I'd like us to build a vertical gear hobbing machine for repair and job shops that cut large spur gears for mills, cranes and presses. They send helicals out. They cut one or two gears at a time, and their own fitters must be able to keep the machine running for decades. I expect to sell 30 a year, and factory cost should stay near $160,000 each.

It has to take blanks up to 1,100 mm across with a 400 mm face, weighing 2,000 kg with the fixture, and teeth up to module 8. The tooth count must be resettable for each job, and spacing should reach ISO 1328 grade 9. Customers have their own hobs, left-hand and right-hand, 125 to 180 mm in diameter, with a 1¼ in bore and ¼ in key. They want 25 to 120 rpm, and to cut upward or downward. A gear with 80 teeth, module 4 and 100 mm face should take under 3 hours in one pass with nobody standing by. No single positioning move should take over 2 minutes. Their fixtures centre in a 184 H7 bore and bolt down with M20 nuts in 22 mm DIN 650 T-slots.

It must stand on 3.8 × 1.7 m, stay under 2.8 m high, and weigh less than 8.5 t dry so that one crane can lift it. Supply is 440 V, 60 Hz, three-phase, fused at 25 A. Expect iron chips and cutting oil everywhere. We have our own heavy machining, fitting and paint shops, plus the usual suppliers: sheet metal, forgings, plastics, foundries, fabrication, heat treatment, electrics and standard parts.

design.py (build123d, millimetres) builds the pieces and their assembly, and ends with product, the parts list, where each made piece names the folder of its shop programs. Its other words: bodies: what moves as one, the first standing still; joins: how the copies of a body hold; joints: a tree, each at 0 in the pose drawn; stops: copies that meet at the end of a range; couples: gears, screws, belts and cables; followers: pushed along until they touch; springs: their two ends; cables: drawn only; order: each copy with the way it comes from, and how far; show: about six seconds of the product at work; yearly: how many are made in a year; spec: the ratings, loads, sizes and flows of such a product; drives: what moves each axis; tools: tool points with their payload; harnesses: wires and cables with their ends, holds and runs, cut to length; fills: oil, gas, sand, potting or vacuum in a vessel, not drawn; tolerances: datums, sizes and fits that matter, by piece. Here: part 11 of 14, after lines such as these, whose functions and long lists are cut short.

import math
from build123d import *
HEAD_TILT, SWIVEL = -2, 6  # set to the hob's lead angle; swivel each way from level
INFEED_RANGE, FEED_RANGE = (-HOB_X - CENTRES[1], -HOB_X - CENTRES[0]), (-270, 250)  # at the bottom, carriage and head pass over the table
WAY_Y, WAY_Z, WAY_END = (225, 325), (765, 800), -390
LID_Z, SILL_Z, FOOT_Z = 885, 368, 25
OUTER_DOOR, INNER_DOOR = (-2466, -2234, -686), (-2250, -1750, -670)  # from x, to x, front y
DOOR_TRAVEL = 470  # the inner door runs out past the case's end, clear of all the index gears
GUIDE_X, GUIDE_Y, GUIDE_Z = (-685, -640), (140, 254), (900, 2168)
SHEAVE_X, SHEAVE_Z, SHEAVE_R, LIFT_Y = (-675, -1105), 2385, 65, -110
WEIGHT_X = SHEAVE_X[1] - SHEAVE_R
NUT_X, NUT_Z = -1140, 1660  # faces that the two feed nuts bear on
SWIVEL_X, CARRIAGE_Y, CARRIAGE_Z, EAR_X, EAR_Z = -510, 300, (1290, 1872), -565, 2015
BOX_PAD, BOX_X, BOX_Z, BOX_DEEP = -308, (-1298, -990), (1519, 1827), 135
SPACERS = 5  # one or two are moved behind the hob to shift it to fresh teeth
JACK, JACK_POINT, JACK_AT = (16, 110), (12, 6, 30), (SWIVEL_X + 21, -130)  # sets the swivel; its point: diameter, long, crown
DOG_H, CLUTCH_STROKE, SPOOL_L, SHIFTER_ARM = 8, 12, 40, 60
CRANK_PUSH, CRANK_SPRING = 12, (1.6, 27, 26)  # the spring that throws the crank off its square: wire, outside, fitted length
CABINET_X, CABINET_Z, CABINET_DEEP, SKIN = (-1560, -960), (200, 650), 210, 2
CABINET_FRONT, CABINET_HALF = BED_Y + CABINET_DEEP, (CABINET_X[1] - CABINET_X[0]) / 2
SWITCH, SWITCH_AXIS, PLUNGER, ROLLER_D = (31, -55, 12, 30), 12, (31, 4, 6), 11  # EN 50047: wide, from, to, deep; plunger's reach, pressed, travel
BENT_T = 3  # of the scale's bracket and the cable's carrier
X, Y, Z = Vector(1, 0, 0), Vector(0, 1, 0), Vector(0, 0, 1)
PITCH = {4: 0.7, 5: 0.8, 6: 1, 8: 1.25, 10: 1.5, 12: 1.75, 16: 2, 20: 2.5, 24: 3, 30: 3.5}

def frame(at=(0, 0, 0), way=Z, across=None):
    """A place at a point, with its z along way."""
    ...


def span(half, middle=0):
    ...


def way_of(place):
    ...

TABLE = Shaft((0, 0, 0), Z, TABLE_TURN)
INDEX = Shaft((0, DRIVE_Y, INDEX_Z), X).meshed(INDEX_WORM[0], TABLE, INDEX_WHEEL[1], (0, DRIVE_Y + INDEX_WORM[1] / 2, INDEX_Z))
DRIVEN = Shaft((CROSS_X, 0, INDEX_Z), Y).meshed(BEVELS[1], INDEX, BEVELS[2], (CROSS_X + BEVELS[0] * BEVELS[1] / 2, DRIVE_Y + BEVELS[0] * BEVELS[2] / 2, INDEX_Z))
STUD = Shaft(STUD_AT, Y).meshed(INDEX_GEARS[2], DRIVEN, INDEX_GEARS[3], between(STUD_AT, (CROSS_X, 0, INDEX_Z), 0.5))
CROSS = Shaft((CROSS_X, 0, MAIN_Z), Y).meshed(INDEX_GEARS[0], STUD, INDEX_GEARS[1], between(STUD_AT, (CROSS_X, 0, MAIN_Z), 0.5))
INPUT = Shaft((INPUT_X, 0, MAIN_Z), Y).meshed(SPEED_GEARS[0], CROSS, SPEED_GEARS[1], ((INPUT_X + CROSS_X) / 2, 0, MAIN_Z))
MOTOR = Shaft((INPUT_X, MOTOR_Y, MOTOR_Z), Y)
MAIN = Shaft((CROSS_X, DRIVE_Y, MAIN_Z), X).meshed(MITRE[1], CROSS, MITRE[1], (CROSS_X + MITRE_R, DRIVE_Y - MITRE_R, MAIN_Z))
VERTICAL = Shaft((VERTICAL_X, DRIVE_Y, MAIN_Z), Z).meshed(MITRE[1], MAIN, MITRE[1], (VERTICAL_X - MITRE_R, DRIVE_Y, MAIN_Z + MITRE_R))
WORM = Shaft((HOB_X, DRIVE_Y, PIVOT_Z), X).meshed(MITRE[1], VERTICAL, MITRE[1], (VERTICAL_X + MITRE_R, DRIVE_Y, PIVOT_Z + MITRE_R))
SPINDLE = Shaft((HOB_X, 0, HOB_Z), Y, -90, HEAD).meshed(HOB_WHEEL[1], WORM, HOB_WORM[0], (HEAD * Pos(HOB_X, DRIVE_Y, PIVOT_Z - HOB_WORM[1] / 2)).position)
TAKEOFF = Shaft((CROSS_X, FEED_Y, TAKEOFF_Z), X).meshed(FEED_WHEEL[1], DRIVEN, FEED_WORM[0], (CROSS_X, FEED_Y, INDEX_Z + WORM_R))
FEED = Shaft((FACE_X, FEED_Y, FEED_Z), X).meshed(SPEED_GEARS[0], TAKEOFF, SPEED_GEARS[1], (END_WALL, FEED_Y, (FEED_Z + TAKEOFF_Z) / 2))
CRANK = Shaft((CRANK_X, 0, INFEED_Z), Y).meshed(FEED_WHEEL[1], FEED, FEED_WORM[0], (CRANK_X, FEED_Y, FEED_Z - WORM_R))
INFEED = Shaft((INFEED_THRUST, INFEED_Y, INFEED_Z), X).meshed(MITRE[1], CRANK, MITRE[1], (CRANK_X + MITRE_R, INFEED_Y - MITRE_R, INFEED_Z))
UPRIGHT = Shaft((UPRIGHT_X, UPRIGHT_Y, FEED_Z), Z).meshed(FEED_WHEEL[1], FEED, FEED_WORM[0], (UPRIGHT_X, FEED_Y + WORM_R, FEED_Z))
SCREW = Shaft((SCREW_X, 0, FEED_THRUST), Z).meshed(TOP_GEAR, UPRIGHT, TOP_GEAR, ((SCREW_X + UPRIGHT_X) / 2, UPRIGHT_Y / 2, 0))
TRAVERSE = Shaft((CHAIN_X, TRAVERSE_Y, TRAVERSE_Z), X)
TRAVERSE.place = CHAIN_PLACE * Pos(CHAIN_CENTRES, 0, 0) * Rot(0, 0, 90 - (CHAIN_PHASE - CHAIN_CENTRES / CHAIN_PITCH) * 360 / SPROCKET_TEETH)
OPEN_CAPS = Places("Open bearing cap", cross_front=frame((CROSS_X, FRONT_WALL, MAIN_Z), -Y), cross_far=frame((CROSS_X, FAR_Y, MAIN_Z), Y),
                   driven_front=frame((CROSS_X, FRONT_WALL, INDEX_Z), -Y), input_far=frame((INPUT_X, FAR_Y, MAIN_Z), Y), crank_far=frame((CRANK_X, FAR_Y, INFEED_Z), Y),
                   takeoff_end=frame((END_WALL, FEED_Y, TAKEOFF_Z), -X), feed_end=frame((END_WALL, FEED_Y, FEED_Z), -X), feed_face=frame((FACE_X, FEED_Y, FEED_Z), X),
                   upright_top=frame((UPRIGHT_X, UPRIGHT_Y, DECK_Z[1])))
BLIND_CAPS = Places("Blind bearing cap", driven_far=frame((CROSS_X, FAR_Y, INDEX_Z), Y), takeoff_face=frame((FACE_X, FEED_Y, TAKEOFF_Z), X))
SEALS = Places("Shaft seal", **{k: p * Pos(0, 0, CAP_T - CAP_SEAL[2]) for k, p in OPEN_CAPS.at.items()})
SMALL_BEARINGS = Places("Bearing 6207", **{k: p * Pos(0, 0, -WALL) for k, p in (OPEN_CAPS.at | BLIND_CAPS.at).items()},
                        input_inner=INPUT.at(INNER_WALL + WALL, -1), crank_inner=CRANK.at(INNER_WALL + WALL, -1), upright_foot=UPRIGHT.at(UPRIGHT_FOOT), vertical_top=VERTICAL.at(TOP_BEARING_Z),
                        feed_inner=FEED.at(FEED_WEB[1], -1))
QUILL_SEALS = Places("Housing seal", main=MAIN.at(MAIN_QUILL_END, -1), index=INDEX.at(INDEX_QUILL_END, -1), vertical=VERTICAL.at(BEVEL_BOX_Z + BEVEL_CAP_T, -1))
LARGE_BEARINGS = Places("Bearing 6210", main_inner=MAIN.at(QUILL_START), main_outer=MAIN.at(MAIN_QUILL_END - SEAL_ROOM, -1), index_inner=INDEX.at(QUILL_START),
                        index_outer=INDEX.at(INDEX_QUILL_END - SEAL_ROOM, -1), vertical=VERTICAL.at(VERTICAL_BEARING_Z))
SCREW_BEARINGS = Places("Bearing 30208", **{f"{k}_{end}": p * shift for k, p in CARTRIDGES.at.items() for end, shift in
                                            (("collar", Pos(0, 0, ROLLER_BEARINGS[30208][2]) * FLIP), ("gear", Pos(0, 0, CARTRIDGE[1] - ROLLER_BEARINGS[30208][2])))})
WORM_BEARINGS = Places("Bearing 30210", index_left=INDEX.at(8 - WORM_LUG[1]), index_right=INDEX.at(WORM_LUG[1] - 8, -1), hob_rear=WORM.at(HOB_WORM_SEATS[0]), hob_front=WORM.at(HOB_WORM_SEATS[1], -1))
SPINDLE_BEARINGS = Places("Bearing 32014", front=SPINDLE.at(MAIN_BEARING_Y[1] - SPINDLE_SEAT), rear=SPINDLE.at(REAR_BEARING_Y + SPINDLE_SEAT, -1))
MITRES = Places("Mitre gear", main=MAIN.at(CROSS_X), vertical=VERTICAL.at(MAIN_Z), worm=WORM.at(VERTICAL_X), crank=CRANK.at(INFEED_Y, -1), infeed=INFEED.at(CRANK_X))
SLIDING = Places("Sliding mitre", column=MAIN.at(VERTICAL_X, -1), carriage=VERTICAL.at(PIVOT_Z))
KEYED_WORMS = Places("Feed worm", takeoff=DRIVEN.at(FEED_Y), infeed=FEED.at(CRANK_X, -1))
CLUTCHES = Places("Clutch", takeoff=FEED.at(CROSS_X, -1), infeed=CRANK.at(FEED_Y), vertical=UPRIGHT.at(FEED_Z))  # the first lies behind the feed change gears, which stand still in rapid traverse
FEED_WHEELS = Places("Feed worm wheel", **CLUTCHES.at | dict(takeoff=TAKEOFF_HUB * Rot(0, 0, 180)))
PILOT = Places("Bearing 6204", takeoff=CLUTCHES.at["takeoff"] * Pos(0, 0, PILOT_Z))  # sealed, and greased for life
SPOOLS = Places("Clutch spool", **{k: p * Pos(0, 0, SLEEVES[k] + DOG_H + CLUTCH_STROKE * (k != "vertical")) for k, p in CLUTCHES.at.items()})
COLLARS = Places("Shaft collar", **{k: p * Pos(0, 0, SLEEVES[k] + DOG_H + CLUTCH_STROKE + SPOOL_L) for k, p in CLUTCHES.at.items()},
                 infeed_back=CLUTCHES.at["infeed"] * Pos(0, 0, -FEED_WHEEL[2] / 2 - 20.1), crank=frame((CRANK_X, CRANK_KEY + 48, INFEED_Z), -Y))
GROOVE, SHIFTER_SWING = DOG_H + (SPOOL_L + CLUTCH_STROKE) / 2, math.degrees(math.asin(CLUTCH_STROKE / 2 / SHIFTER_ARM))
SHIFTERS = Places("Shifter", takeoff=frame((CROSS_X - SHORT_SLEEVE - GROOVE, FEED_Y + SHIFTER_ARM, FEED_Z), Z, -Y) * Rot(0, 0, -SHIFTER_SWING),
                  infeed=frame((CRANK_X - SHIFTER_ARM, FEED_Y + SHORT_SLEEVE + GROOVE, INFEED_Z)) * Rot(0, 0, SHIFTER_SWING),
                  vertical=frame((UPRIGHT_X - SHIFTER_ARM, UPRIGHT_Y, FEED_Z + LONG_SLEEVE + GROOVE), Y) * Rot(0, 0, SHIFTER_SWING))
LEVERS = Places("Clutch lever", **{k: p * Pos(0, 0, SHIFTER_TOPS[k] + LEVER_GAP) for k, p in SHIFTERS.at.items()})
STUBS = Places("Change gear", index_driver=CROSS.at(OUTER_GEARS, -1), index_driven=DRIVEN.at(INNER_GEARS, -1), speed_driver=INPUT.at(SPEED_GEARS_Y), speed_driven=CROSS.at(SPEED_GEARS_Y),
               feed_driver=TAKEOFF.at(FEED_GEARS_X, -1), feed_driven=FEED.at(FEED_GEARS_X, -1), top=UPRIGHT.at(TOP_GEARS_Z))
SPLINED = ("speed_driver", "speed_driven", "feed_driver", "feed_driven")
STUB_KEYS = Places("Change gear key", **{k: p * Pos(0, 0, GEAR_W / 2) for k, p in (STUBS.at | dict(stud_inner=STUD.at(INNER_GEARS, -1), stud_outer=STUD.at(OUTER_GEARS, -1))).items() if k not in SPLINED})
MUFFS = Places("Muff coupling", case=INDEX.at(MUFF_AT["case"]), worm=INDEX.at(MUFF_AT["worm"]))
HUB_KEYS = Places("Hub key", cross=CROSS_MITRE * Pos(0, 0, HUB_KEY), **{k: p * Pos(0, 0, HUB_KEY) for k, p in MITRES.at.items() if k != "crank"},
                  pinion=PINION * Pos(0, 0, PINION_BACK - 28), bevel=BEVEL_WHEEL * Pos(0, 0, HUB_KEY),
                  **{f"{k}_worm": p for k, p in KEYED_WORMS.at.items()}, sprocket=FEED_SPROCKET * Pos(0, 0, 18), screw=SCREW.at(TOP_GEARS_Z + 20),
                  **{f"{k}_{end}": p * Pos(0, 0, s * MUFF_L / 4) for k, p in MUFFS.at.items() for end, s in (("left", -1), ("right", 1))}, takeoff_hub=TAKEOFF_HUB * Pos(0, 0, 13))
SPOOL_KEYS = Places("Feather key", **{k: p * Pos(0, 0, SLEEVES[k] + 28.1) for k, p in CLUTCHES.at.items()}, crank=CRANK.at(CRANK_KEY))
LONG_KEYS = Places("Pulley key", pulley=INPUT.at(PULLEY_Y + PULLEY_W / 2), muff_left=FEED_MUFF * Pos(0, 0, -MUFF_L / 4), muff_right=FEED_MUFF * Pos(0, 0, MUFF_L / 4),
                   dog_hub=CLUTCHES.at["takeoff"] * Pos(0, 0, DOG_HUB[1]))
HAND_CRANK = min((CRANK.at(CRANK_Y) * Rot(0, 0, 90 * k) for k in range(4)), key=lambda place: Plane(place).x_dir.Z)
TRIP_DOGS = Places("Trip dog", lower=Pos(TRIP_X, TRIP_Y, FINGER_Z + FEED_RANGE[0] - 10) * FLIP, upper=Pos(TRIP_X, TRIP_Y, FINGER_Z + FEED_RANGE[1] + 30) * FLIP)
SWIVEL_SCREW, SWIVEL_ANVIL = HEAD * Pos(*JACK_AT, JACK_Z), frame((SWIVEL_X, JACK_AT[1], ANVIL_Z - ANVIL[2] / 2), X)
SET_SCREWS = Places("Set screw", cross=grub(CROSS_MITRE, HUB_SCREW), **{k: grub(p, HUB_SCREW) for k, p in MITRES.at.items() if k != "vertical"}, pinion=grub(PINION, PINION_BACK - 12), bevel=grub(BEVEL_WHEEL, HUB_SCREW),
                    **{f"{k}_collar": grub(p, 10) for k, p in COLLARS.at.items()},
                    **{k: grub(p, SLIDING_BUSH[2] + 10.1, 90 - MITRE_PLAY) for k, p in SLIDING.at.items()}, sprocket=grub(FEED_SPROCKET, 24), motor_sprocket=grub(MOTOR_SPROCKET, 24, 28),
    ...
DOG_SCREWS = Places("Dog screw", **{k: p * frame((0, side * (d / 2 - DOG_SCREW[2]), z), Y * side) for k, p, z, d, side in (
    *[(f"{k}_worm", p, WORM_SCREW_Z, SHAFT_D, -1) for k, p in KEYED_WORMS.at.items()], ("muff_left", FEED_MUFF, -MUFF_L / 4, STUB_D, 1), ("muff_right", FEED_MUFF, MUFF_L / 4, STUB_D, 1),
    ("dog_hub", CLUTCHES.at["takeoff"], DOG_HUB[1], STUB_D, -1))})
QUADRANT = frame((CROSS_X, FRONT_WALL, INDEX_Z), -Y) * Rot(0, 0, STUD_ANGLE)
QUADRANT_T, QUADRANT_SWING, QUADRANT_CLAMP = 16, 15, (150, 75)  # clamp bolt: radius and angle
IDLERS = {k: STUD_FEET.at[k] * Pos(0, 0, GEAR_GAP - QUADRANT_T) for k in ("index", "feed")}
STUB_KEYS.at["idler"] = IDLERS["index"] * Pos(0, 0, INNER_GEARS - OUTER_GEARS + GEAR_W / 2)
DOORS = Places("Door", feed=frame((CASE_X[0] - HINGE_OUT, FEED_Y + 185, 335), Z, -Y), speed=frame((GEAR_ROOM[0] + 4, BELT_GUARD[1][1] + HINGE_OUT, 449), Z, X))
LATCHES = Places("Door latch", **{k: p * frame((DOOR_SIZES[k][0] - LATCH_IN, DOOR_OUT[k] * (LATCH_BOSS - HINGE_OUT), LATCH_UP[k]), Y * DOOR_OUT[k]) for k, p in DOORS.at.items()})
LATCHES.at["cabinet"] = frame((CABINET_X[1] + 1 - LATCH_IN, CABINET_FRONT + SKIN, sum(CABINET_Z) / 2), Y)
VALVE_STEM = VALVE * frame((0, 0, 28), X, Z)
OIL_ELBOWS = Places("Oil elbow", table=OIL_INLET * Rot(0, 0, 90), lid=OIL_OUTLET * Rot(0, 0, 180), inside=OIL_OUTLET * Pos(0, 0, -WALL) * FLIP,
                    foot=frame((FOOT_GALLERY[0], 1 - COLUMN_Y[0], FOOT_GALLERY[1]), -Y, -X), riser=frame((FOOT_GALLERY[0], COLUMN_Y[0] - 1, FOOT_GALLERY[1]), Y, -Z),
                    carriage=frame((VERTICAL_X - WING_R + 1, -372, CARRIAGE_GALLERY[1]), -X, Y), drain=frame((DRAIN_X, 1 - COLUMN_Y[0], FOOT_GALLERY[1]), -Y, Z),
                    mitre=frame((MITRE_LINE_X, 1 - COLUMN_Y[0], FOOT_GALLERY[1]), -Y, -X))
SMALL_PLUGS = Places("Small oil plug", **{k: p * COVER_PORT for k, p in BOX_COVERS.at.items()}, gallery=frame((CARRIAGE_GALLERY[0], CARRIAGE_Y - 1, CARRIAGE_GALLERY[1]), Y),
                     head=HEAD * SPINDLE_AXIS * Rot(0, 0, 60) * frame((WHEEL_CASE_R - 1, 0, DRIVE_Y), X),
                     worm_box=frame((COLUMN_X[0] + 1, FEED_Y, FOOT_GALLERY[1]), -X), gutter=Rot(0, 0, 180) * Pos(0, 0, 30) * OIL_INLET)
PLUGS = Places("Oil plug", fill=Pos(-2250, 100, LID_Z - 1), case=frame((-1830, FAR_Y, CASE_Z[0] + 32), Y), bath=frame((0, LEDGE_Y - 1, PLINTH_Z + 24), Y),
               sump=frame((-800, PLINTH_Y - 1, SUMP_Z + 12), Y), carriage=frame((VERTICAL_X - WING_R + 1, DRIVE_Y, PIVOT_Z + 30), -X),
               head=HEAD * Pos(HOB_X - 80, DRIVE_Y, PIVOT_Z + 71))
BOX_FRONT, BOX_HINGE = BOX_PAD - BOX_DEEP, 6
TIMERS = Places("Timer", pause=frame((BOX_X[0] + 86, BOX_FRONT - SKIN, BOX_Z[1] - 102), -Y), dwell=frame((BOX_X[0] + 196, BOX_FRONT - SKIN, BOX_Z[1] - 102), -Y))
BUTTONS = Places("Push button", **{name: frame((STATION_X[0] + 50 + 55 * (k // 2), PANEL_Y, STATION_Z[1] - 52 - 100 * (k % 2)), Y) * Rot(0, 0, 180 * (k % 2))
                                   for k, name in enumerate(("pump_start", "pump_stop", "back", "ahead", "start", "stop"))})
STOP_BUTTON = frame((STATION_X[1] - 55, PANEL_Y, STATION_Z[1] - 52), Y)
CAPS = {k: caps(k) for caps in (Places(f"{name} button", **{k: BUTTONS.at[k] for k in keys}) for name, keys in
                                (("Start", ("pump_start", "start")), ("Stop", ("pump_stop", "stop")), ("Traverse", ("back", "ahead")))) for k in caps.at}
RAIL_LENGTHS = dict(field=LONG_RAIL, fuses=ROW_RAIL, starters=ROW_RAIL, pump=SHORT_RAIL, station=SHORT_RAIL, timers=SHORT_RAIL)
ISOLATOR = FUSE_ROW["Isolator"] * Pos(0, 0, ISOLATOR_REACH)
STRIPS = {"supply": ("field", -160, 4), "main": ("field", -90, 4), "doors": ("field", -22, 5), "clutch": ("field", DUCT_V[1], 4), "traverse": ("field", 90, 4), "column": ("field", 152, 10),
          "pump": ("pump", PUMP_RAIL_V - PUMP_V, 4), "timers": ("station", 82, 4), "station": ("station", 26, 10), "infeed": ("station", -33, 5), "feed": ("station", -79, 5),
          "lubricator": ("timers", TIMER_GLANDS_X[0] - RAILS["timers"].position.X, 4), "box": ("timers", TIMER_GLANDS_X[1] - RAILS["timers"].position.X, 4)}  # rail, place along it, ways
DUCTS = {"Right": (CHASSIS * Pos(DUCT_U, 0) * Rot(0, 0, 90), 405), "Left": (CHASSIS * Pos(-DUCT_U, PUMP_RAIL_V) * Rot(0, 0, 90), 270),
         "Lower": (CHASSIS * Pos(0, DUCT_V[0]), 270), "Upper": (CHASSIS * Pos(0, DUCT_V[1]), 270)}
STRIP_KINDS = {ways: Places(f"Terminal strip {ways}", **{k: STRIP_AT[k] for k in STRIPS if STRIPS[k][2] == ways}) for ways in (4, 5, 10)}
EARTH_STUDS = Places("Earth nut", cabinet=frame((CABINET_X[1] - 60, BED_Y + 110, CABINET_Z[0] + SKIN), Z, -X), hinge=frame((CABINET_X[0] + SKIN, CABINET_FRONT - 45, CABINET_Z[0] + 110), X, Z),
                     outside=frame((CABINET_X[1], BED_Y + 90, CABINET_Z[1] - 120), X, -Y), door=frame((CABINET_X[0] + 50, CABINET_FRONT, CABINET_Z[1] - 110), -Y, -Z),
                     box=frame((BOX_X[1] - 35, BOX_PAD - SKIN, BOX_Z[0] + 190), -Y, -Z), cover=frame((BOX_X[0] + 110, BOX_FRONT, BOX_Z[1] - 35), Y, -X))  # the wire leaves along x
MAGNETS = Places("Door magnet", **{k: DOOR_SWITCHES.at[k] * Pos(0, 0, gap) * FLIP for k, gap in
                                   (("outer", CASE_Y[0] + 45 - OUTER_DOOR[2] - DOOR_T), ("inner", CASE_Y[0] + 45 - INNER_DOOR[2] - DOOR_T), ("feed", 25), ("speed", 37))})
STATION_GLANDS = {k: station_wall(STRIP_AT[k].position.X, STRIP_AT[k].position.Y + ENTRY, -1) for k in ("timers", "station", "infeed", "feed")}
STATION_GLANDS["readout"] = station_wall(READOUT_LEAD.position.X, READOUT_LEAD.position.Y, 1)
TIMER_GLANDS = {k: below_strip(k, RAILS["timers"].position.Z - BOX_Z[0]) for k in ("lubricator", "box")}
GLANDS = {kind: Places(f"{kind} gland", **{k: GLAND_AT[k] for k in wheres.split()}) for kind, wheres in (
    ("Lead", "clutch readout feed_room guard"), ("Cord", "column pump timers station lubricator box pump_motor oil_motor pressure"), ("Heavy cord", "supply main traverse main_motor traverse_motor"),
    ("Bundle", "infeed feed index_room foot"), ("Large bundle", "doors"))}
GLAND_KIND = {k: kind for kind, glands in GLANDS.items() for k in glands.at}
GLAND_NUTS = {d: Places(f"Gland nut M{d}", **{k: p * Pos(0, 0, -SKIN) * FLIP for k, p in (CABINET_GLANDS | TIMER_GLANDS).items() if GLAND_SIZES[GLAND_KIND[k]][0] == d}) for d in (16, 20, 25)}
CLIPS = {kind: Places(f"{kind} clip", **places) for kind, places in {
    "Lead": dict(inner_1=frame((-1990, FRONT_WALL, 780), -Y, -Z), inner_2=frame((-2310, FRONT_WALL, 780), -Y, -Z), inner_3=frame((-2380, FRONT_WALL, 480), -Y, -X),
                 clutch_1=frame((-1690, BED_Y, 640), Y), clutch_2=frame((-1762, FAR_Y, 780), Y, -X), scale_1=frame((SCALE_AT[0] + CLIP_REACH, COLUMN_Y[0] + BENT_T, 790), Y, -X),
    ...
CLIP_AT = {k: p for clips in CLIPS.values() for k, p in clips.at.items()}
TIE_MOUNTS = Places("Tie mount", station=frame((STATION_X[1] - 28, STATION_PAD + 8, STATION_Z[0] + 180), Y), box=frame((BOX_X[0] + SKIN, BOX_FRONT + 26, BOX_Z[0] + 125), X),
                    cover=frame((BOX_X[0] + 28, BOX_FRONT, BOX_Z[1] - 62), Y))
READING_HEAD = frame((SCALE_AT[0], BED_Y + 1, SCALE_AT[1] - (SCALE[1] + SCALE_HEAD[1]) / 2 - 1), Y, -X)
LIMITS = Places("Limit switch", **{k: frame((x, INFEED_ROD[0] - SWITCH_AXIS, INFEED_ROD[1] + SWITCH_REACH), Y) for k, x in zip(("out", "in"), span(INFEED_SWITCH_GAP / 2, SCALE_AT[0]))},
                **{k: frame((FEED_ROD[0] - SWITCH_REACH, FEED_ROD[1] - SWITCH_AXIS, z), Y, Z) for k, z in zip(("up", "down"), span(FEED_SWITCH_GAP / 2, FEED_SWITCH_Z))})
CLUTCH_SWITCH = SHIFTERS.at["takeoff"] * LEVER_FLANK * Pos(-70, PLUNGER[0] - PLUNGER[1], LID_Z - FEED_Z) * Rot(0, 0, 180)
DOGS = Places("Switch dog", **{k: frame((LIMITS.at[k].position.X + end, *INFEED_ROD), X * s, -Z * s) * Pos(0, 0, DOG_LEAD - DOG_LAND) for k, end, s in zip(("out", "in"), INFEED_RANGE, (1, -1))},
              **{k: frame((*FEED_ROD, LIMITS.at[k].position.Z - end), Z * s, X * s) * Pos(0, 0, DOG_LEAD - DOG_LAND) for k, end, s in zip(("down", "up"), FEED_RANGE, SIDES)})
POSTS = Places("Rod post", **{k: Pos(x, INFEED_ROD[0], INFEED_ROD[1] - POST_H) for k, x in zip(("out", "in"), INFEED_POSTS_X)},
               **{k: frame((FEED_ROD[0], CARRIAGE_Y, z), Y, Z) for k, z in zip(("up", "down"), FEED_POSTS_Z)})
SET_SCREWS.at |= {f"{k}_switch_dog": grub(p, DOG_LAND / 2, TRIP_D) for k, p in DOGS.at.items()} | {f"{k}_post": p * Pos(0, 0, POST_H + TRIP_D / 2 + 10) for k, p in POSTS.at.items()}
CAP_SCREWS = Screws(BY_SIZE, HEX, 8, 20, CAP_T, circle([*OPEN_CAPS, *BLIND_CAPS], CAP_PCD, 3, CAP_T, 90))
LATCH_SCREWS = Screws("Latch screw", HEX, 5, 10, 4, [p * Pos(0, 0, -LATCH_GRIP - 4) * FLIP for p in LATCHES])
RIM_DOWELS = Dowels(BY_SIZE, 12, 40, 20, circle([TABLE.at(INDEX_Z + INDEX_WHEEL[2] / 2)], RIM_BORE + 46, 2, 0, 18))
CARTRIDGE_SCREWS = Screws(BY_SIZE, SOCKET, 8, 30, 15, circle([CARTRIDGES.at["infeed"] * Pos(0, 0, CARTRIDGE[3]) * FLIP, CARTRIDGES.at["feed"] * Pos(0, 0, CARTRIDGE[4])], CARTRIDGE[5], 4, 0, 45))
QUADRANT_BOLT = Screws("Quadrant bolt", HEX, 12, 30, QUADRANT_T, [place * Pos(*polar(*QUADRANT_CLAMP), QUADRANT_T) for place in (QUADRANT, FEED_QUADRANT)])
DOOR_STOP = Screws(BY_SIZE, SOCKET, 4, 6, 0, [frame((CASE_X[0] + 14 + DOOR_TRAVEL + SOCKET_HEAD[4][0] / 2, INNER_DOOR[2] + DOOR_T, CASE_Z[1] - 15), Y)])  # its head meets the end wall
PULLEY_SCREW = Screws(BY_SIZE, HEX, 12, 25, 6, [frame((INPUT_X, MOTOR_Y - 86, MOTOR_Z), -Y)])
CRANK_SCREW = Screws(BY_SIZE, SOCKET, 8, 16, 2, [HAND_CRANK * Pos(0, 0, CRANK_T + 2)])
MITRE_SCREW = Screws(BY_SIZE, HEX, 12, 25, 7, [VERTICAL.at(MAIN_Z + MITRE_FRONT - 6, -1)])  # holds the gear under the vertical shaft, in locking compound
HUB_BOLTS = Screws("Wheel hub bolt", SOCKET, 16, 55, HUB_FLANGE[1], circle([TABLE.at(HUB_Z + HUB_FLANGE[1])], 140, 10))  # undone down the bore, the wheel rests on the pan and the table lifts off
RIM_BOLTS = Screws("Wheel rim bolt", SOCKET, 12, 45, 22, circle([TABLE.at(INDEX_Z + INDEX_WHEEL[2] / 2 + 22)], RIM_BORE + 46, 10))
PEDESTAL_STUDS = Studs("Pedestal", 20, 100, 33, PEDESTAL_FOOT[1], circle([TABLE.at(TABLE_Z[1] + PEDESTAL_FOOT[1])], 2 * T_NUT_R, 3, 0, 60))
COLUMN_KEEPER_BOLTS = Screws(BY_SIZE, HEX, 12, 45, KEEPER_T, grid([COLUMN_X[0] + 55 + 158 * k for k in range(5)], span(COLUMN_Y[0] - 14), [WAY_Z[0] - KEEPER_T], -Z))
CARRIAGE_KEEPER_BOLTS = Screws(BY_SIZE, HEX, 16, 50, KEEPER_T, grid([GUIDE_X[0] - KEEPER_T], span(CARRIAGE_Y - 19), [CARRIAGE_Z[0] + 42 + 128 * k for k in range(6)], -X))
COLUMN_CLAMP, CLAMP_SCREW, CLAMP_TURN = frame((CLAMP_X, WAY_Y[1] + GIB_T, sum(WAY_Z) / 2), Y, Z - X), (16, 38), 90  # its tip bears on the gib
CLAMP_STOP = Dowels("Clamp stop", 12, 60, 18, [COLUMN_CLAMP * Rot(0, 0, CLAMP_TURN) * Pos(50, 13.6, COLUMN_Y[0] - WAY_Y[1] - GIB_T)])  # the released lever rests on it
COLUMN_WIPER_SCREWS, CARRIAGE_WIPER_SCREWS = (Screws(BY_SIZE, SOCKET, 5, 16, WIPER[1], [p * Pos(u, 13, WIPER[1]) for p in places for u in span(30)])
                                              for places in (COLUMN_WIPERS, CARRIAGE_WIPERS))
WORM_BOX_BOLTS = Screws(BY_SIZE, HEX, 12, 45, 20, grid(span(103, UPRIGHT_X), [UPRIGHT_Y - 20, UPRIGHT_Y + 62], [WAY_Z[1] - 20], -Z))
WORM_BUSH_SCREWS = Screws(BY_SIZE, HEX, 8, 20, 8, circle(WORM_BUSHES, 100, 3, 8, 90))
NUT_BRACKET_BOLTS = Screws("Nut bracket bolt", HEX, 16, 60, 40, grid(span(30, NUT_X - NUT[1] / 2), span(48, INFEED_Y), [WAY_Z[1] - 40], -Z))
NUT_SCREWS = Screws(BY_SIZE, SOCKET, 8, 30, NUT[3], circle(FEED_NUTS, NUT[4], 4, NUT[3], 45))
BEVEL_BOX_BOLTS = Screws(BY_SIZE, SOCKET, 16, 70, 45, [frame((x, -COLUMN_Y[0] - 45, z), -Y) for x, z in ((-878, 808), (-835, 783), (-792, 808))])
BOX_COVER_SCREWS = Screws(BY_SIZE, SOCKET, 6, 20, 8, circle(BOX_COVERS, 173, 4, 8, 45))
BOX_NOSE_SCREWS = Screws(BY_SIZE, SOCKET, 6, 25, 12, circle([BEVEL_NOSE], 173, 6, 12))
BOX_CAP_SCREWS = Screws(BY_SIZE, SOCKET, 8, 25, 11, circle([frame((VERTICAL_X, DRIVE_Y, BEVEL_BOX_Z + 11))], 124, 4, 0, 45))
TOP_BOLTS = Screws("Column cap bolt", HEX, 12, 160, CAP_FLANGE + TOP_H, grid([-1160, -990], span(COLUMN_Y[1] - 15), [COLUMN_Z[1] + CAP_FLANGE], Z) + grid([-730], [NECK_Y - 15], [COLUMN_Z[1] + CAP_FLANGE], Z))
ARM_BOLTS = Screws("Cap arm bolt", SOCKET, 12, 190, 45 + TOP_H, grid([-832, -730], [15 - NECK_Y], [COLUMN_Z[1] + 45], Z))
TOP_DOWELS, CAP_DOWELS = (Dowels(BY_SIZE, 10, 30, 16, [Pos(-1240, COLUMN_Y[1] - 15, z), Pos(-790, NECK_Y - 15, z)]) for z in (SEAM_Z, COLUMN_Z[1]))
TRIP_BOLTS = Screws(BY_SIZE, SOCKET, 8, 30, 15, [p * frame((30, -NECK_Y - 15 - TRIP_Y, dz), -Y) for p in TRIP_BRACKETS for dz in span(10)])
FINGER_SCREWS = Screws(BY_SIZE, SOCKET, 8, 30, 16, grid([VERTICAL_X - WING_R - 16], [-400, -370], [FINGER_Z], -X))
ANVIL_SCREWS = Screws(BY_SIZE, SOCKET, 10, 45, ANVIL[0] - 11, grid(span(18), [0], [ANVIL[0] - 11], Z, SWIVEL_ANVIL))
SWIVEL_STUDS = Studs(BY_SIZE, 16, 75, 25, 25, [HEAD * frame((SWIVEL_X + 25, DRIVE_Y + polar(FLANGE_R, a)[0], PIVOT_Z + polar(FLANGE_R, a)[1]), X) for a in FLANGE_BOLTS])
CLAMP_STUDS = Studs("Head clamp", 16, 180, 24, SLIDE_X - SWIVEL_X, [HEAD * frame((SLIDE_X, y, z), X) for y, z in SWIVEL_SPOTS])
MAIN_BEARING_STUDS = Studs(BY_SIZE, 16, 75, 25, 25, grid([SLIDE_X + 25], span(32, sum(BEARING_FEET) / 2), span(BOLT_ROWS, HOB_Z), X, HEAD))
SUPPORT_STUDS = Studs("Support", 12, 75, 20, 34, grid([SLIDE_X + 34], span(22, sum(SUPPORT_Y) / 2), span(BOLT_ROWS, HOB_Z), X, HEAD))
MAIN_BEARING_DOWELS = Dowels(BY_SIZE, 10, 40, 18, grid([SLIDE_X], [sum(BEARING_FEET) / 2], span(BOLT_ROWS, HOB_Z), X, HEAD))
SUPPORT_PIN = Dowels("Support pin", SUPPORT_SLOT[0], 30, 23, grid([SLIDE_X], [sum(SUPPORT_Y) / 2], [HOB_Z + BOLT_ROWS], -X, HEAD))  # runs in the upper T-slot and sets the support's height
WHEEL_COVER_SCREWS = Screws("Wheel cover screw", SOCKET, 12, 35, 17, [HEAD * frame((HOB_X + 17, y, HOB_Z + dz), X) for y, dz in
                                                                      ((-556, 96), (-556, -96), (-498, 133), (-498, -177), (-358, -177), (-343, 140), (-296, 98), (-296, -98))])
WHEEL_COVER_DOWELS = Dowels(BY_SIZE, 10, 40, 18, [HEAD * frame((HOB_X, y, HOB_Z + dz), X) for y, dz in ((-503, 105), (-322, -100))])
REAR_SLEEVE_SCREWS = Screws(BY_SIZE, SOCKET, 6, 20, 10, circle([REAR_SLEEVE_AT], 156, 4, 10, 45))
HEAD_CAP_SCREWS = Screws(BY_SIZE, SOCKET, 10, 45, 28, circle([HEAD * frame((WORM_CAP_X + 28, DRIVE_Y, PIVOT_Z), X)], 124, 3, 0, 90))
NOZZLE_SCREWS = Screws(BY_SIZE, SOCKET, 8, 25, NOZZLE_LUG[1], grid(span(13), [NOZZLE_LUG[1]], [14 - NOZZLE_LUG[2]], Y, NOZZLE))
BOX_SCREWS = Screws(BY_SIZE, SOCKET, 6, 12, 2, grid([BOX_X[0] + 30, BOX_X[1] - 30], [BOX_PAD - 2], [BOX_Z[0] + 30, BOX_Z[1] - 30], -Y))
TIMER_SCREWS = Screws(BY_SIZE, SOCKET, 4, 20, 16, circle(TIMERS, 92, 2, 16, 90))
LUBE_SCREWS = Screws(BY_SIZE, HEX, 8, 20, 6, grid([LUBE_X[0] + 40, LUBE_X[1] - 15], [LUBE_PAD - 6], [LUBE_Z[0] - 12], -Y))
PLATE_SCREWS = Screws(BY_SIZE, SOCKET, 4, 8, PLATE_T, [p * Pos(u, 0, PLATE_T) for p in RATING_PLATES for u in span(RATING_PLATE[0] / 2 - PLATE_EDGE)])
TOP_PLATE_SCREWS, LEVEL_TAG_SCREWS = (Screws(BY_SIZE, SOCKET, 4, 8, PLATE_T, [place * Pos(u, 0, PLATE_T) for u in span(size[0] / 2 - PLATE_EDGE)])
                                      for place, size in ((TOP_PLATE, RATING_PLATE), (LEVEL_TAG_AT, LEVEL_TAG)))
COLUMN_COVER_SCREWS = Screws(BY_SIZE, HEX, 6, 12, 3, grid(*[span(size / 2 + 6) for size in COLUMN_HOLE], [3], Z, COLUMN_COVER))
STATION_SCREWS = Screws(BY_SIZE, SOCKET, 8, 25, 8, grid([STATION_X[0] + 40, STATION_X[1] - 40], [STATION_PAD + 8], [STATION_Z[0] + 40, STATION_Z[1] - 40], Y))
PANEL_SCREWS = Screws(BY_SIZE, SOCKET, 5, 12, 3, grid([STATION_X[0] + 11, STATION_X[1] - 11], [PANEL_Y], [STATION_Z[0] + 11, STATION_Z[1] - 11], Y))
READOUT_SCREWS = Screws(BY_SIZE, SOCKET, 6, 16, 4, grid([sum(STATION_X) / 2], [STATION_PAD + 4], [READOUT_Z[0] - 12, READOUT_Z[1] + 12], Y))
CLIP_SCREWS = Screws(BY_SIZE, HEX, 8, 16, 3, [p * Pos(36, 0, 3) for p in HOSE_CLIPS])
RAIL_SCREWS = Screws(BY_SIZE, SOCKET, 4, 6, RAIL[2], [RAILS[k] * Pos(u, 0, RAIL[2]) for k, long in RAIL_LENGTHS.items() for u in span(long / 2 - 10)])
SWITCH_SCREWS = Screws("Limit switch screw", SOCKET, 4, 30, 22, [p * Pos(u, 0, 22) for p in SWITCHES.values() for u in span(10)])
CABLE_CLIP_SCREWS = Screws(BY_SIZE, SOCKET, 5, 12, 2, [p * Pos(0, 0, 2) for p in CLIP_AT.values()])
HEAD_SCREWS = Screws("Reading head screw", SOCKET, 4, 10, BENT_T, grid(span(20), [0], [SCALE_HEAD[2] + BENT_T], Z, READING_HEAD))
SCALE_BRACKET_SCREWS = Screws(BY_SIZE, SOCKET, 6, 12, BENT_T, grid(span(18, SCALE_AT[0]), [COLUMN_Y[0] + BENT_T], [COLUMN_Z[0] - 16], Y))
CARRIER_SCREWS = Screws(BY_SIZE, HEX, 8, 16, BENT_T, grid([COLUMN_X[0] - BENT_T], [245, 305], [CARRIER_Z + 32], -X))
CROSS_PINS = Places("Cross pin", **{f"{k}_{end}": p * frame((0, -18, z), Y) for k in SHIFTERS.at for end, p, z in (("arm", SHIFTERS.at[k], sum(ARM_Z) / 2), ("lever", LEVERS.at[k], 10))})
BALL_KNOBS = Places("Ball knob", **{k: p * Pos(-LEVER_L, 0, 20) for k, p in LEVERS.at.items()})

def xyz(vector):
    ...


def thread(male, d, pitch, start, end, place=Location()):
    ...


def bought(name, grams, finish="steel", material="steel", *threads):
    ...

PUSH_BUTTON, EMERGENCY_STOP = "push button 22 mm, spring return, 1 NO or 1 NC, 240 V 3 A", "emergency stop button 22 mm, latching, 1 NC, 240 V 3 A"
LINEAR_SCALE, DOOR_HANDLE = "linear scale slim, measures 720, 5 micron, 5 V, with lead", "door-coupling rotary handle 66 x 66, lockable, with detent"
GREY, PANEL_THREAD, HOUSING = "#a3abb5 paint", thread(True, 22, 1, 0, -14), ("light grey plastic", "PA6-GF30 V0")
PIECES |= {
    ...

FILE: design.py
    "Reading head": bought(LINEAR_SCALE, 81, "dark grey paint", "zinc", *[thread(False, 4, PITCH[4], -BENT_T, -11, READING_HEAD.inverse() * place) for place in HEAD_SCREWS.places]),
    "Push button": bought(PUSH_BUTTON, 15, "chrome", "PA6", PANEL_THREAD), "Push button contacts": bought(PUSH_BUTTON, 22, *HOUSING),
    **{f"{name} button": bought(PUSH_BUTTON, 4, f"{colour} plastic", "PC") for name, colour in (("Start", "green"), ("Stop", "red"), ("Traverse", "black"))},
    "Emergency stop": bought(EMERGENCY_STOP, 15, "yellow plastic", "PA6", PANEL_THREAD), "Emergency stop contacts": bought(EMERGENCY_STOP, 22, *HOUSING),
    "Emergency stop head": bought(EMERGENCY_STOP, 20, "red plastic", "PC"),
    "Panel nut": bought("ring nut M22 x 1", 2, "black plastic", "PA6", thread(False, 22, 1, 0, 6)),
    "Readout": bought("digital readout, one axis, 115 V", 1500, "dark grey paint"),
    "Hob": bought("hob, module 4, 125 x 225, bore 1 1/4 in", 15000, "steel", "high-speed steel"),
}


def named(text):
    """The first copy of each piece in a list of names."""
    return [name if name[-2] == "-" else f"{name}-1" for name in text.split(", ")]


def numbered(name, last, first=1):
    return [f"{name}-{k}" for k in range(first, last + 1)]

def keyed(where):
    return [HUB_KEYS(where), SET_SCREWS(where)]


def mitre(where):
    return [MITRES(where), *keyed(where)]


def stub(where):
    return [STUBS(where, " washer"), STUBS(where, " nut")] + ([] if where in SPLINED else [STUB_KEYS(where)])


def rings(bearings, which, *wheres):
    return [bearings(where, f" {ring}") for where in wheres for ring in which.split()]


def feed_wheel(where):
    return [FEED_WHEELS(where), FEED_WHEELS(where, " key"), WHEEL_SEATS[where]]


def clutch(where):
    """What a clutch has fast on its shaft."""
    return [SPOOL_KEYS(where), *[copy for k in COLLARS.at if k.startswith(where) for copy in (COLLARS(k), SET_SCREWS(f"{k}_collar"))]]


SHIFTER_SHAFTS = {"takeoff": "Short shifter shaft-1", "infeed": "Shifter shaft-1", "vertical": "Shifter shaft-2"}
WHEEL_SEATS = {"takeoff": "Takeoff hub-1", "infeed": "Dog sleeve-1", "vertical": "Long dog sleeve-1"}
CAP_NAMES = list(OPEN_CAPS.at | BLIND_CAPS.at)


def cap_screws(where):
    return CAP_SCREWS.copies[3 * CAP_NAMES.index(where):][:3]


def pair(screws, places, where):
    """The two screws of one of several like pieces."""
    return screws.copies[2 * list(places).index(where):][:2]


def gland(where):
    return GLANDS[GLAND_KIND[where]](where)


def strip(where):
    return STRIP_KINDS[STRIPS[where][2]](where)


def strips_on(rail):
    return [strip(k) for k in STRIPS if STRIPS[k][0] == rail]


def clipped(where):
    """A cable clip and its screw."""
    return [CLIPS[CLIP_KIND[where]](where), CABLE_CLIP_SCREWS.copies[list(CLIP_AT).index(where)]]


CLIP_KIND = {k: kind for kind, clips in CLIPS.items() for k in clips.at}
COLUMN_CLIPS = ("scale_1", "scale_2", "scale_3", "scale_4", "timers_1", "timers_2", "station", "carrier", "infeed", "feed")
RAIL_COPIES = dict(zip(RAIL_LENGTHS, ["Long rail-1", *numbered("Row rail", 2), *numbered("Short rail", 3)]))
DUCT_LIDS = dict(zip([f"{k} duct-1" for k in DUCTS], ["Long duct lid-1", *numbered("Short duct lid", 3)]))
PLUNGERS = {k: LIMITS(k, " plunger") for k in LIMITS.at} | {"clutch": "Clutch switch plunger-1"}
BODIES = {
    "bed": ["Bed-1"],
    "table": [*named("Table, Bore plug, Plug O-ring, Index wheel hub, Index wheel, Pedestal"), *numbered("Table T-nut", 3), *HUB_BOLTS.copies, *RIM_BOLTS.copies, *RIM_DOWELS.copies, *PEDESTAL_STUDS.parts],
    "index shaft": [*named("Index worm, Index shaft, Index stub shaft, Slinger, Index bevel gear"), *keyed("bevel"), *rings(LARGE_BEARINGS, "inner", "index_inner", "index_outer"),
                    *rings(WORM_BEARINGS, "inner", "index_left", "index_right"), *[c for k in MUFFS.at for c in (MUFFS(k), HUB_KEYS(f"{k}_left"), HUB_KEYS(f"{k}_right"), SET_SCREWS(f"{k}_muff"))]],
    "driven shaft": [*named("Driven shaft, Index gear 80, Index pinion"), *stub("index_driven"), *keyed("pinion"), KEYED_WORMS("takeoff"), HUB_KEYS("takeoff_worm"), DOG_SCREWS("takeoff_worm"),
                     *rings(SMALL_BEARINGS, "inner", "driven_front", "driven_far")],
    "quadrant": ["Quadrant-1", *[copy for name in ("Quadrant stud", "Stud oiler", "Stud collar", "T-nut M12") for copy in numbered(name, 2)]],
    "index idler": [*named("Stud sleeve-2, Index gear 40-2"), STUB_KEYS("idler")], "feed idler": ["Feed idler-1"],
    "stud gears": [*named("Stud sleeve, Index gear 40, Index gear 60"), STUB_KEYS("stud_inner"), STUB_KEYS("stud_outer")],
    "cross shaft": [*named("Cross shaft, Index gear 30, Change gear 46"), *stub("index_driver"), *stub("speed_driven"), "Cross mitre-1", *keyed("cross"), *rings(SMALL_BEARINGS, "inner", "cross_front", "cross_far")],
    "oil pump": ["Oil pump shaft-1"],
    "input shaft": [*named("Input shaft, Input pulley, Pulley spacer, Change gear 54"), *stub("speed_driver"), LONG_KEYS("pulley"), *rings(SMALL_BEARINGS, "inner", "input_far", "input_inner")],
    "main motor": [*named("Main motor shaft, Motor pulley, Pulley washer"), *PULLEY_SCREW.copies],
    "main shaft": ["Main spline shaft-1", *mitre("main"), *rings(LARGE_BEARINGS, "inner", "main_inner", "main_outer")],
    "takeoff shaft": [*named("Takeoff shaft, Change gear 46-2"), *stub("feed_driver"), *feed_wheel("takeoff"), *keyed("takeoff_hub"), *rings(SMALL_BEARINGS, "inner", "takeoff_end", "takeoff_face")],
    "feed gear shaft": [*named("Feed gear shaft, Change gear 54-2"), *stub("feed_driven"), *clutch("takeoff"), *rings(SMALL_BEARINGS, "inner", "feed_end"), *rings(PILOT, "inner", "takeoff")],
    "feed shaft": [*named("Feed shaft, Feed spline shaft, Feed coupling, Feed sprocket, Dog hub"), LONG_KEYS("dog_hub"), *rings(PILOT, "outer", "takeoff"), *keyed("sprocket"), KEYED_WORMS("infeed"), HUB_KEYS("infeed_worm"),
                   LONG_KEYS("muff_left"), LONG_KEYS("muff_right"), *map(DOG_SCREWS, ("infeed_worm", "muff_left", "muff_right", "dog_hub")), *rings(SMALL_BEARINGS, "inner", "feed_inner", "feed_face")],
    "traverse motor": [*named("Traverse motor shaft, Motor sprocket"), SET_SCREWS("motor_sprocket")],
    "crank shaft": [*named("Crank shaft, Infeed dial, Crank spring, Crank washer"), *CRANK_SCREW.copies, SET_SCREWS("dial"), MITRES("crank"),
                    SPOOL_KEYS("crank"), SET_SCREWS("crank"), COLLARS("crank"), SET_SCREWS("crank_collar"),
                    *clutch("infeed"), *rings(SMALL_BEARINGS, "inner", "crank_far", "crank_inner")],
    "hand crank": named("Hand crank, Crank handle"),
    "infeed screw": [*named("Infeed screw, Cone spacer, Screw tab washer, Screw lock nut"), *mitre("infeed"), *rings(SCREW_BEARINGS, "inner", "infeed_collar", "infeed_gear")],
    "column": [*named("Column, Column gib, Column top, Column cap, Top bush, Bevel box, Bevel box nose, Bevel box cap, Mitre box cover, Sliding mitre bush, Worm box, Nut bracket, Feed nut, Thrust cartridge-2, Trip rod, "
                      "Rating plate, Oil chart, Lubricator, Timer box, Button station, Button panel, Emergency stop, Readout"),
               *[c for name in ("Column keeper", "Sheave pin", "Sliding worm bush", "Trip bracket", "Trip dog", "Hose clip") for c in numbered(name, 2)],
               *numbered("Push button", len(BUTTONS.at)), *numbered("Panel nut", len(BUTTONS.at) + 1), *numbered("Gib screw", 3), *numbered("Gib lock nut", 3), *numbered("Column wiper", 4),
               *map(OIL_ELBOWS, ("foot", "riser", "drain", "mitre")), SMALL_PLUGS("column"), SMALL_PLUGS("worm_box"), QUILL_SEALS("vertical"), "Cover O-ring-1", "Cover O-ring-3",
               *[SET_SCREWS(f"{k}_{what}") for k in TRIP_DOGS.at for what in ("dog", "bracket")],
               OPEN_CAPS("upright_top"), SEALS("upright_top"), *cap_screws("upright_top"), *rings(SMALL_BEARINGS, "outer", "upright_top", "upright_foot", "vertical_top"), "Grease nipple-2",
               *rings(LARGE_BEARINGS, "outer", "vertical"), *rings(SCREW_BEARINGS, "outer", "feed_collar", "feed_gear"), *CARTRIDGE_SCREWS.copies[4:], *NUT_SCREWS.copies[:4], *BOX_COVER_SCREWS.copies[:4],
               *[c for screws in (COLUMN_KEEPER_BOLTS, WORM_BOX_BOLTS, WORM_BUSH_SCREWS, NUT_BRACKET_BOLTS, BEVEL_BOX_BOLTS, BOX_NOSE_SCREWS, BOX_CAP_SCREWS, TOP_BOLTS, ARM_BOLTS, TRIP_BOLTS, BOX_SCREWS,
                                  LUBE_SCREWS, PLATE_SCREWS, STATION_SCREWS, PANEL_SCREWS, READOUT_SCREWS, CLIP_SCREWS, COLUMN_WIPER_SCREWS, TOP_DOWELS, CAP_DOWELS, CLAMP_STOP) for c in screws.copies]],
    "column clamp": ["Clamp lever-1"],
    **{f"{k} mitre": [SLIDING(k), SLIDING(k, " collar"), SET_SCREWS(k)] for k in SLIDING.at},
    "vertical shaft": [*named("Vertical spline shaft, Shaft sleeve, Pulley washer-2"), MITRES("vertical"), HUB_KEYS("vertical"), *MITRE_SCREW.copies,
                       *rings(LARGE_BEARINGS, "inner", "vertical"), *rings(SMALL_BEARINGS, "inner", "vertical_top")],
    "sliding worm": ["Sliding worm-1"],
    "upright shaft": [*named("Upright shaft, Upright gear"), *stub("top"), *clutch("vertical"), *rings(SMALL_BEARINGS, "inner", "upright_top", "upright_foot")],
    "feed screw": [*named("Feed screw, Screw gear, Cone spacer-2, Screw tab washer-2, Screw lock nut-2"), HUB_KEYS("screw"), *rings(SCREW_BEARINGS, "inner", "feed_collar", "feed_gear")],
    "front sheave": ["Sheave-1"], "rear sheave": ["Sheave-2"], "counterweight": named("Counterweight, Eye bolt"),
    "carriage": [*named("Carriage, Carriage gib, Trip finger, Lift chain, Chain pin, Feed nut-2, Mitre box cover-2, Sliding mitre bush-2"), *numbered("Carriage keeper", 2), *numbered("Sight glass", 2),
                 *numbered("Carriage wiper", 4), *CARRIAGE_WIPER_SCREWS.copies, OIL_ELBOWS("carriage"), PLUGS("carriage"), SMALL_PLUGS("carriage"), SMALL_PLUGS("gallery"), "Cover O-ring-2",
                 *numbered("Gib screw", 6, 4), *numbered("Gib lock nut", 6, 4), "Oil junction-1", "Tube nipple-2", *SWIVEL_STUDS.parts, *CARRIAGE_KEEPER_BOLTS.copies,
                 "Swivel anvil-1", *ANVIL_SCREWS.copies, *FINGER_SCREWS.copies, *NUT_SCREWS.copies[4:], *BOX_COVER_SCREWS.copies[4:]],
    "head": [*named("Hob head, Wheel cover, Hob worm cap, Hob cap shim, Main bearing, Spindle collar, Outboard support, Support bush, Coolant nozzle, Hose elbow, Grease nipple, Swivel O-ring"),
             *named("Rear sleeve, Oil gauge, Tube nipple, Grease nipple-3, Oil level tag"), *LEVEL_TAG_SCREWS.copies,
             *numbered("Swivel T-nut", 2), *numbered("T-nut M12", 7, 4), *numbered("Spindle seal", 2), PLUGS("head"), SMALL_PLUGS("head"), SET_SCREWS("rear_sleeve"),
             *rings(WORM_BEARINGS, "outer", "hob_rear", "hob_front"), *rings(SPINDLE_BEARINGS, "outer", "front", "rear"),
             *CLAMP_STUDS.parts, *MAIN_BEARING_STUDS.parts, *SUPPORT_STUDS.parts, *[c for screws in (WHEEL_COVER_SCREWS, WHEEL_COVER_DOWELS, MAIN_BEARING_DOWELS, SUPPORT_PIN, REAR_SLEEVE_SCREWS, HEAD_CAP_SCREWS, NOZZLE_SCREWS) for c in screws.copies]],
    "swivel screw": ["Swivel screw-1"],
    "hob worm": ["Hob worm-1", *mitre("worm"), *rings(WORM_BEARINGS, "inner", "hob_rear", "hob_front")],
    "hob spindle": [*named("Hob spindle, Hob worm wheel, Wheel key, Spindle lock nut, Flywheel, Flywheel key, Flywheel nut, Drawbar, Hob arbor, Arbor key, Hob, Arbor sleeve, Arbor nut"),
                    *named("Seal ring, Front spacer, Rear spacer, Spindle tab washer, Hub plate, Washer M20-4, Nut M20-4"), *numbered("Arbor spacer", SPACERS), *numbered("Drive pin", 2), SET_SCREWS("flywheel"),
                    *rings(SPINDLE_BEARINGS, "inner", "front", "rear")],
    **{f"{k} wheel": feed_wheel(k) for k in ("infeed", "vertical")},
    **{f"{k} clutch": [SPOOLS(k)] for k in CLUTCHES.at},
    **{f"{k} lever": [LEVERS(k), SHIFTER_SHAFTS[k], SHIFTERS(k, " arm"), SHIFTERS(k, " pin"), BALL_KNOBS(k), CROSS_PINS(f"{k}_arm"), CROSS_PINS(f"{k}_lever")] for k in CLUTCHES.at},
    "outer door": ["Outer door-1"], "inner door": ["Inner door-1", *DOOR_STOP.copies], "coolant valve": ["Valve lever-1"],
    **{f"{k} gear door": [f"{k.title()} gear door-1", LATCHES(k)] for k in DOORS.at},
    **{f"{k} latch": [LATCHES(k, " knob"), LATCHES(k, " tongue"), screw] for k, screw in zip(LATCHES.at, LATCH_SCREWS.copies)},
    "timer box cover": ["Timer box cover-1", *numbered("Timer", 2), *TIMER_SCREWS.copies, EARTH_STUDS("cover"), TIE_MOUNTS("cover")], **{f"{k} timer": [TIMERS(k, " knob")] for k in TIMERS.at},
    "cabinet door": [*named("Cabinet door, Isolator plate, Panel nut-8"), EARTH_STUDS("door"), LATCHES("cabinet")], "isolator": ["Isolator handle-1"],
    **{f"{k.replace('_', ' ')} button": [cap] for k, cap in CAPS.items()}, "emergency stop": ["Emergency stop head-1"],
    **{f"{k} switch": [plunger] for k, plunger in PLUNGERS.items()},
}
for k, body in zip(MAGNETS.at, ("outer door", "inner door", "feed gear door", "speed gear door")):
    BODIES[body].append(MAGNETS(k))
BODIES["carriage"] += ["Feed dog rod-1", *numbered("Meter unit", 6, 5), *[copy for k in ("up", "down") for copy in (POSTS(k), DOGS(k), SET_SCREWS(f"{k}_post"), SET_SCREWS(f"{k}_switch_dog"))]]
BODIES["column"] += [
    *named("Column cover, Meter nipple, Cartridge seal-2, Grease nipple-5, Rating plate-2"), *COLUMN_COVER_SCREWS.copies, *TOP_PLATE_SCREWS.copies, *numbered("Meter unit", 4),
    *named("Reading head, Scale bracket, Cable carrier, Lubricator lid, Emergency stop contacts"), *numbered("Push button contacts", len(BUTTONS.at)), *map(LIMITS, LIMITS.at), EARTH_STUDS("box"),
    *[copy for k in ("station", "timers") for copy in (RAIL_COPIES[k], *pair(RAIL_SCREWS, RAIL_LENGTHS, k), *strips_on(k))],
    *map(gland, [*STATION_GLANDS, *TIMER_GLANDS, "oil_motor", "pressure"]), *map(GLAND_NUTS[20], TIMER_GLANDS), *[copy for k in COLUMN_CLIPS for copy in clipped(k)],
    *SWITCH_SCREWS.copies[:8], TIE_MOUNTS("station"), TIE_MOUNTS("box"), *HEAD_SCREWS.copies, *SCALE_BRACKET_SCREWS.copies, *CARRIER_SCREWS.copies]


def joint(name, kind, on, place, limits=None, moves=None, **more):
    return {"name": name, "type": kind, "on": on, "moves": moves or name, "at": xyz(place.position), "axis": xyz(way_of(place)), **({"range": list(limits)} if limits else {}), **more}


def couple(follows, drive, ratio, follower, driver):
    return {"follows": follows, "drive": drive, "ratio": ratio, "between": [follower, driver]}


CLUTCH_ON = {"takeoff": ("bed", "feed gear shaft"), "infeed": ("bed", "crank shaft"), "vertical": ("column", "upright shaft")}
CLUTCH_SHAFTS = {"infeed": CRANK, "vertical": UPRIGHT}
JACK_TURNS = (11, 32)  # back, to let the head right down; until the screw is out
JOINTS = [
    joint("infeed", "slide", "bed", frame((NUT_X, 0, WAY_Z[1]), X), INFEED_RANGE, "column", after={"column clamp": CLAMP_TURN}),
    joint("column clamp", "screw", "column", COLUMN_CLAMP, (0, CLAMP_TURN), pitch=PITCH[CLAMP_SCREW[0]], holds_by=named("Clamp lever, Column gib")),
    joint("feed", "slide", "column", Pos(GUIDE_X[1], 0, NUT_Z), FEED_RANGE, "carriage"),

    # The head's four nuts and the quadrant's bolt are slackened first. The head then follows its screw, which also goes 44 deeper to lift it
    joint("swivel", "hinge", "carriage", WORM.at(SWIVEL_X), span(SWIVEL, -HEAD_TILT), "head", holds_by=["Swivel T-nut-1", "Carriage-1"], after={"swivel screw": JACK_TURNS[0] * 360}),
    joint("swivel screw", "screw", "head", SWIVEL_SCREW, (0, JACK_TURNS[1] * 360), pitch=PITCH[JACK[0]], holds_by=named("Swivel screw, Swivel anvil"), comes_out=True),
    joint("hand crank", "turn-slide", "bed", HAND_CRANK, holds_by="hand") | {"range": {"slide": [-CRANK_PUSH, 0]}},
    joint("quadrant", "hinge", "bed", QUADRANT, (-QUADRANT_SWING, 0), holds_by=[QUADRANT_BOLT.copies[0], "Quadrant-1"]),
    joint("index idler", "hinge", "quadrant", IDLERS["index"]), joint("feed idler", "hinge", "bed", IDLERS["feed"]),
    *[joint(name, "hinge", on, shaft.place) for name, on, shaft in (
        ("hob spindle", "head", SPINDLE), ("hob worm", "head", WORM), ("carriage mitre", "carriage", VERTICAL), ("vertical shaft", "column", VERTICAL), ("column mitre", "column", MAIN),
        ("main shaft", "bed", MAIN), ("cross shaft", "bed", CROSS), ("input shaft", "bed", INPUT), ("oil pump", "bed", INPUT), ("main motor", "bed", MOTOR),
        ("stud gears", "quadrant", STUD), ("driven shaft", "bed", DRIVEN), ("feed gear shaft", "bed", FEED),
        ("index shaft", "bed", INDEX), ("table", "bed", TABLE), ("takeoff shaft", "bed", TAKEOFF), ("feed shaft", "bed", FEED), ("traverse motor", "bed", TRAVERSE), ("crank shaft", "bed", CRANK),
        ("infeed screw", "bed", INFEED), ("sliding worm", "column", FEED), ("upright shaft", "column", UPRIGHT), ("feed screw", "column", SCREW))],
    *[joint(f"{end} sheave", "hinge", "column", frame((x, LIFT_Y, SHEAVE_Z), Y)) for end, x in zip(("front", "rear"), SHEAVE_X)],
    joint("counterweight", "cord", "column", frame((WEIGHT_X, LIFT_Y, SHEAVE_Z), -Z), FEED_RANGE),
    *[joint(f"{k} wheel", "hinge", CLUTCH_ON[k][0], shaft.place) for k, shaft in CLUTCH_SHAFTS.items()],
    *[joint(f"{k} clutch", "slide", shaft, SPOOLS.at[k], (0, CLUTCH_STROKE) if k == "vertical" else (-CLUTCH_STROKE, 0)) for k, (_, shaft) in CLUTCH_ON.items()],
    *[joint(f"{k} lever", "hinge", on, SHIFTERS.at[k], (0, 2 * SHIFTER_SWING) if k == "takeoff" else (-2 * SHIFTER_SWING, 0), holds_by=[LEVERS(k, " spring"), LEVERS(k)]) for k, (on, _) in CLUTCH_ON.items()],
    joint("outer door", "slide", "bed", frame((OUTER_DOOR[0], OUTER_DOOR[2], SILL_Z), X), (0, INNER_DOOR[1] - OUTER_DOOR[1])),
    joint("inner door", "slide", "bed", frame((INNER_DOOR[0], INNER_DOOR[2], SILL_Z), X), (-DOOR_TRAVEL, 0)),
    joint("feed gear door", "hinge", "bed", DOORS.at["feed"], (-170, 0), holds_by="hand", lifts_off=True, after={"feed latch": 90}),
    joint("speed gear door", "hinge", "bed", DOORS.at["speed"], (0, 204), holds_by="hand", lifts_off=True, after={"speed latch": 90}),
    joint("coolant valve", "hinge", "bed", VALVE_STEM, (0, 90), holds_by=named("Coolant valve, Valve lever")),
    joint("timer box cover", "hinge", "column", Pos(BOX_X[0] - BOX_HINGE, BOX_FRONT, BOX_Z[0]), (-246, 0), holds_by="hand"),  # the box's two screw clamps are undone first
    joint("cabinet door", "hinge", "bed", Pos(CABINET_X[0] - BOX_HINGE, CABINET_FRONT, CABINET_Z[0]), (0, 160), holds_by="hand", after={"cabinet latch": 90, "isolator": -90}),
    *[joint(f"{k} latch", "hinge", f"{k} gear door" if k in DOORS.at else f"{k} door", place, holds_by=[LATCHES(k), LATCHES(k, " knob")]) for k, place in LATCHES.at.items()],
    *[joint(f"{k} timer", "hinge", "timer box cover", place, holds_by=[TIMERS(k), TIMERS(k, " knob")]) for k, place in TIMERS.at.items()],
    joint("isolator", "hinge", "cabinet door", ISOLATOR, (-90, 0), holds_by=named("Isolator plate, Isolator handle")),
    *[joint(f"{k.replace('_', ' ')} button", "slide", "column", place, (-4, 0), holds_by="hand") for k, place in BUTTONS.at.items()],
    joint("emergency stop", "slide", "column", STOP_BUTTON, (-4, 0), holds_by=named("Emergency stop, Emergency stop head")),
    *[joint(f"{k} switch", "slide", "column", place * frame(way=Y), (-PLUNGER[2], 0)) for k, place in LIMITS.at.items()],
    joint("clutch switch", "slide", "bed", CLUTCH_SWITCH * frame(way=Y), (PLUNGER[1] - PLUNGER[2], PLUNGER[1])),
]
FOLLOWERS = [{"joint": f"{k} switch", "between": [plunger, LEVERS("takeoff") if k == "clutch" else DOGS(k)], "toward": 1} for k, plunger in PLUNGERS.items()]
BODIES["column"].append(LEVERS("vertical", " spring"))
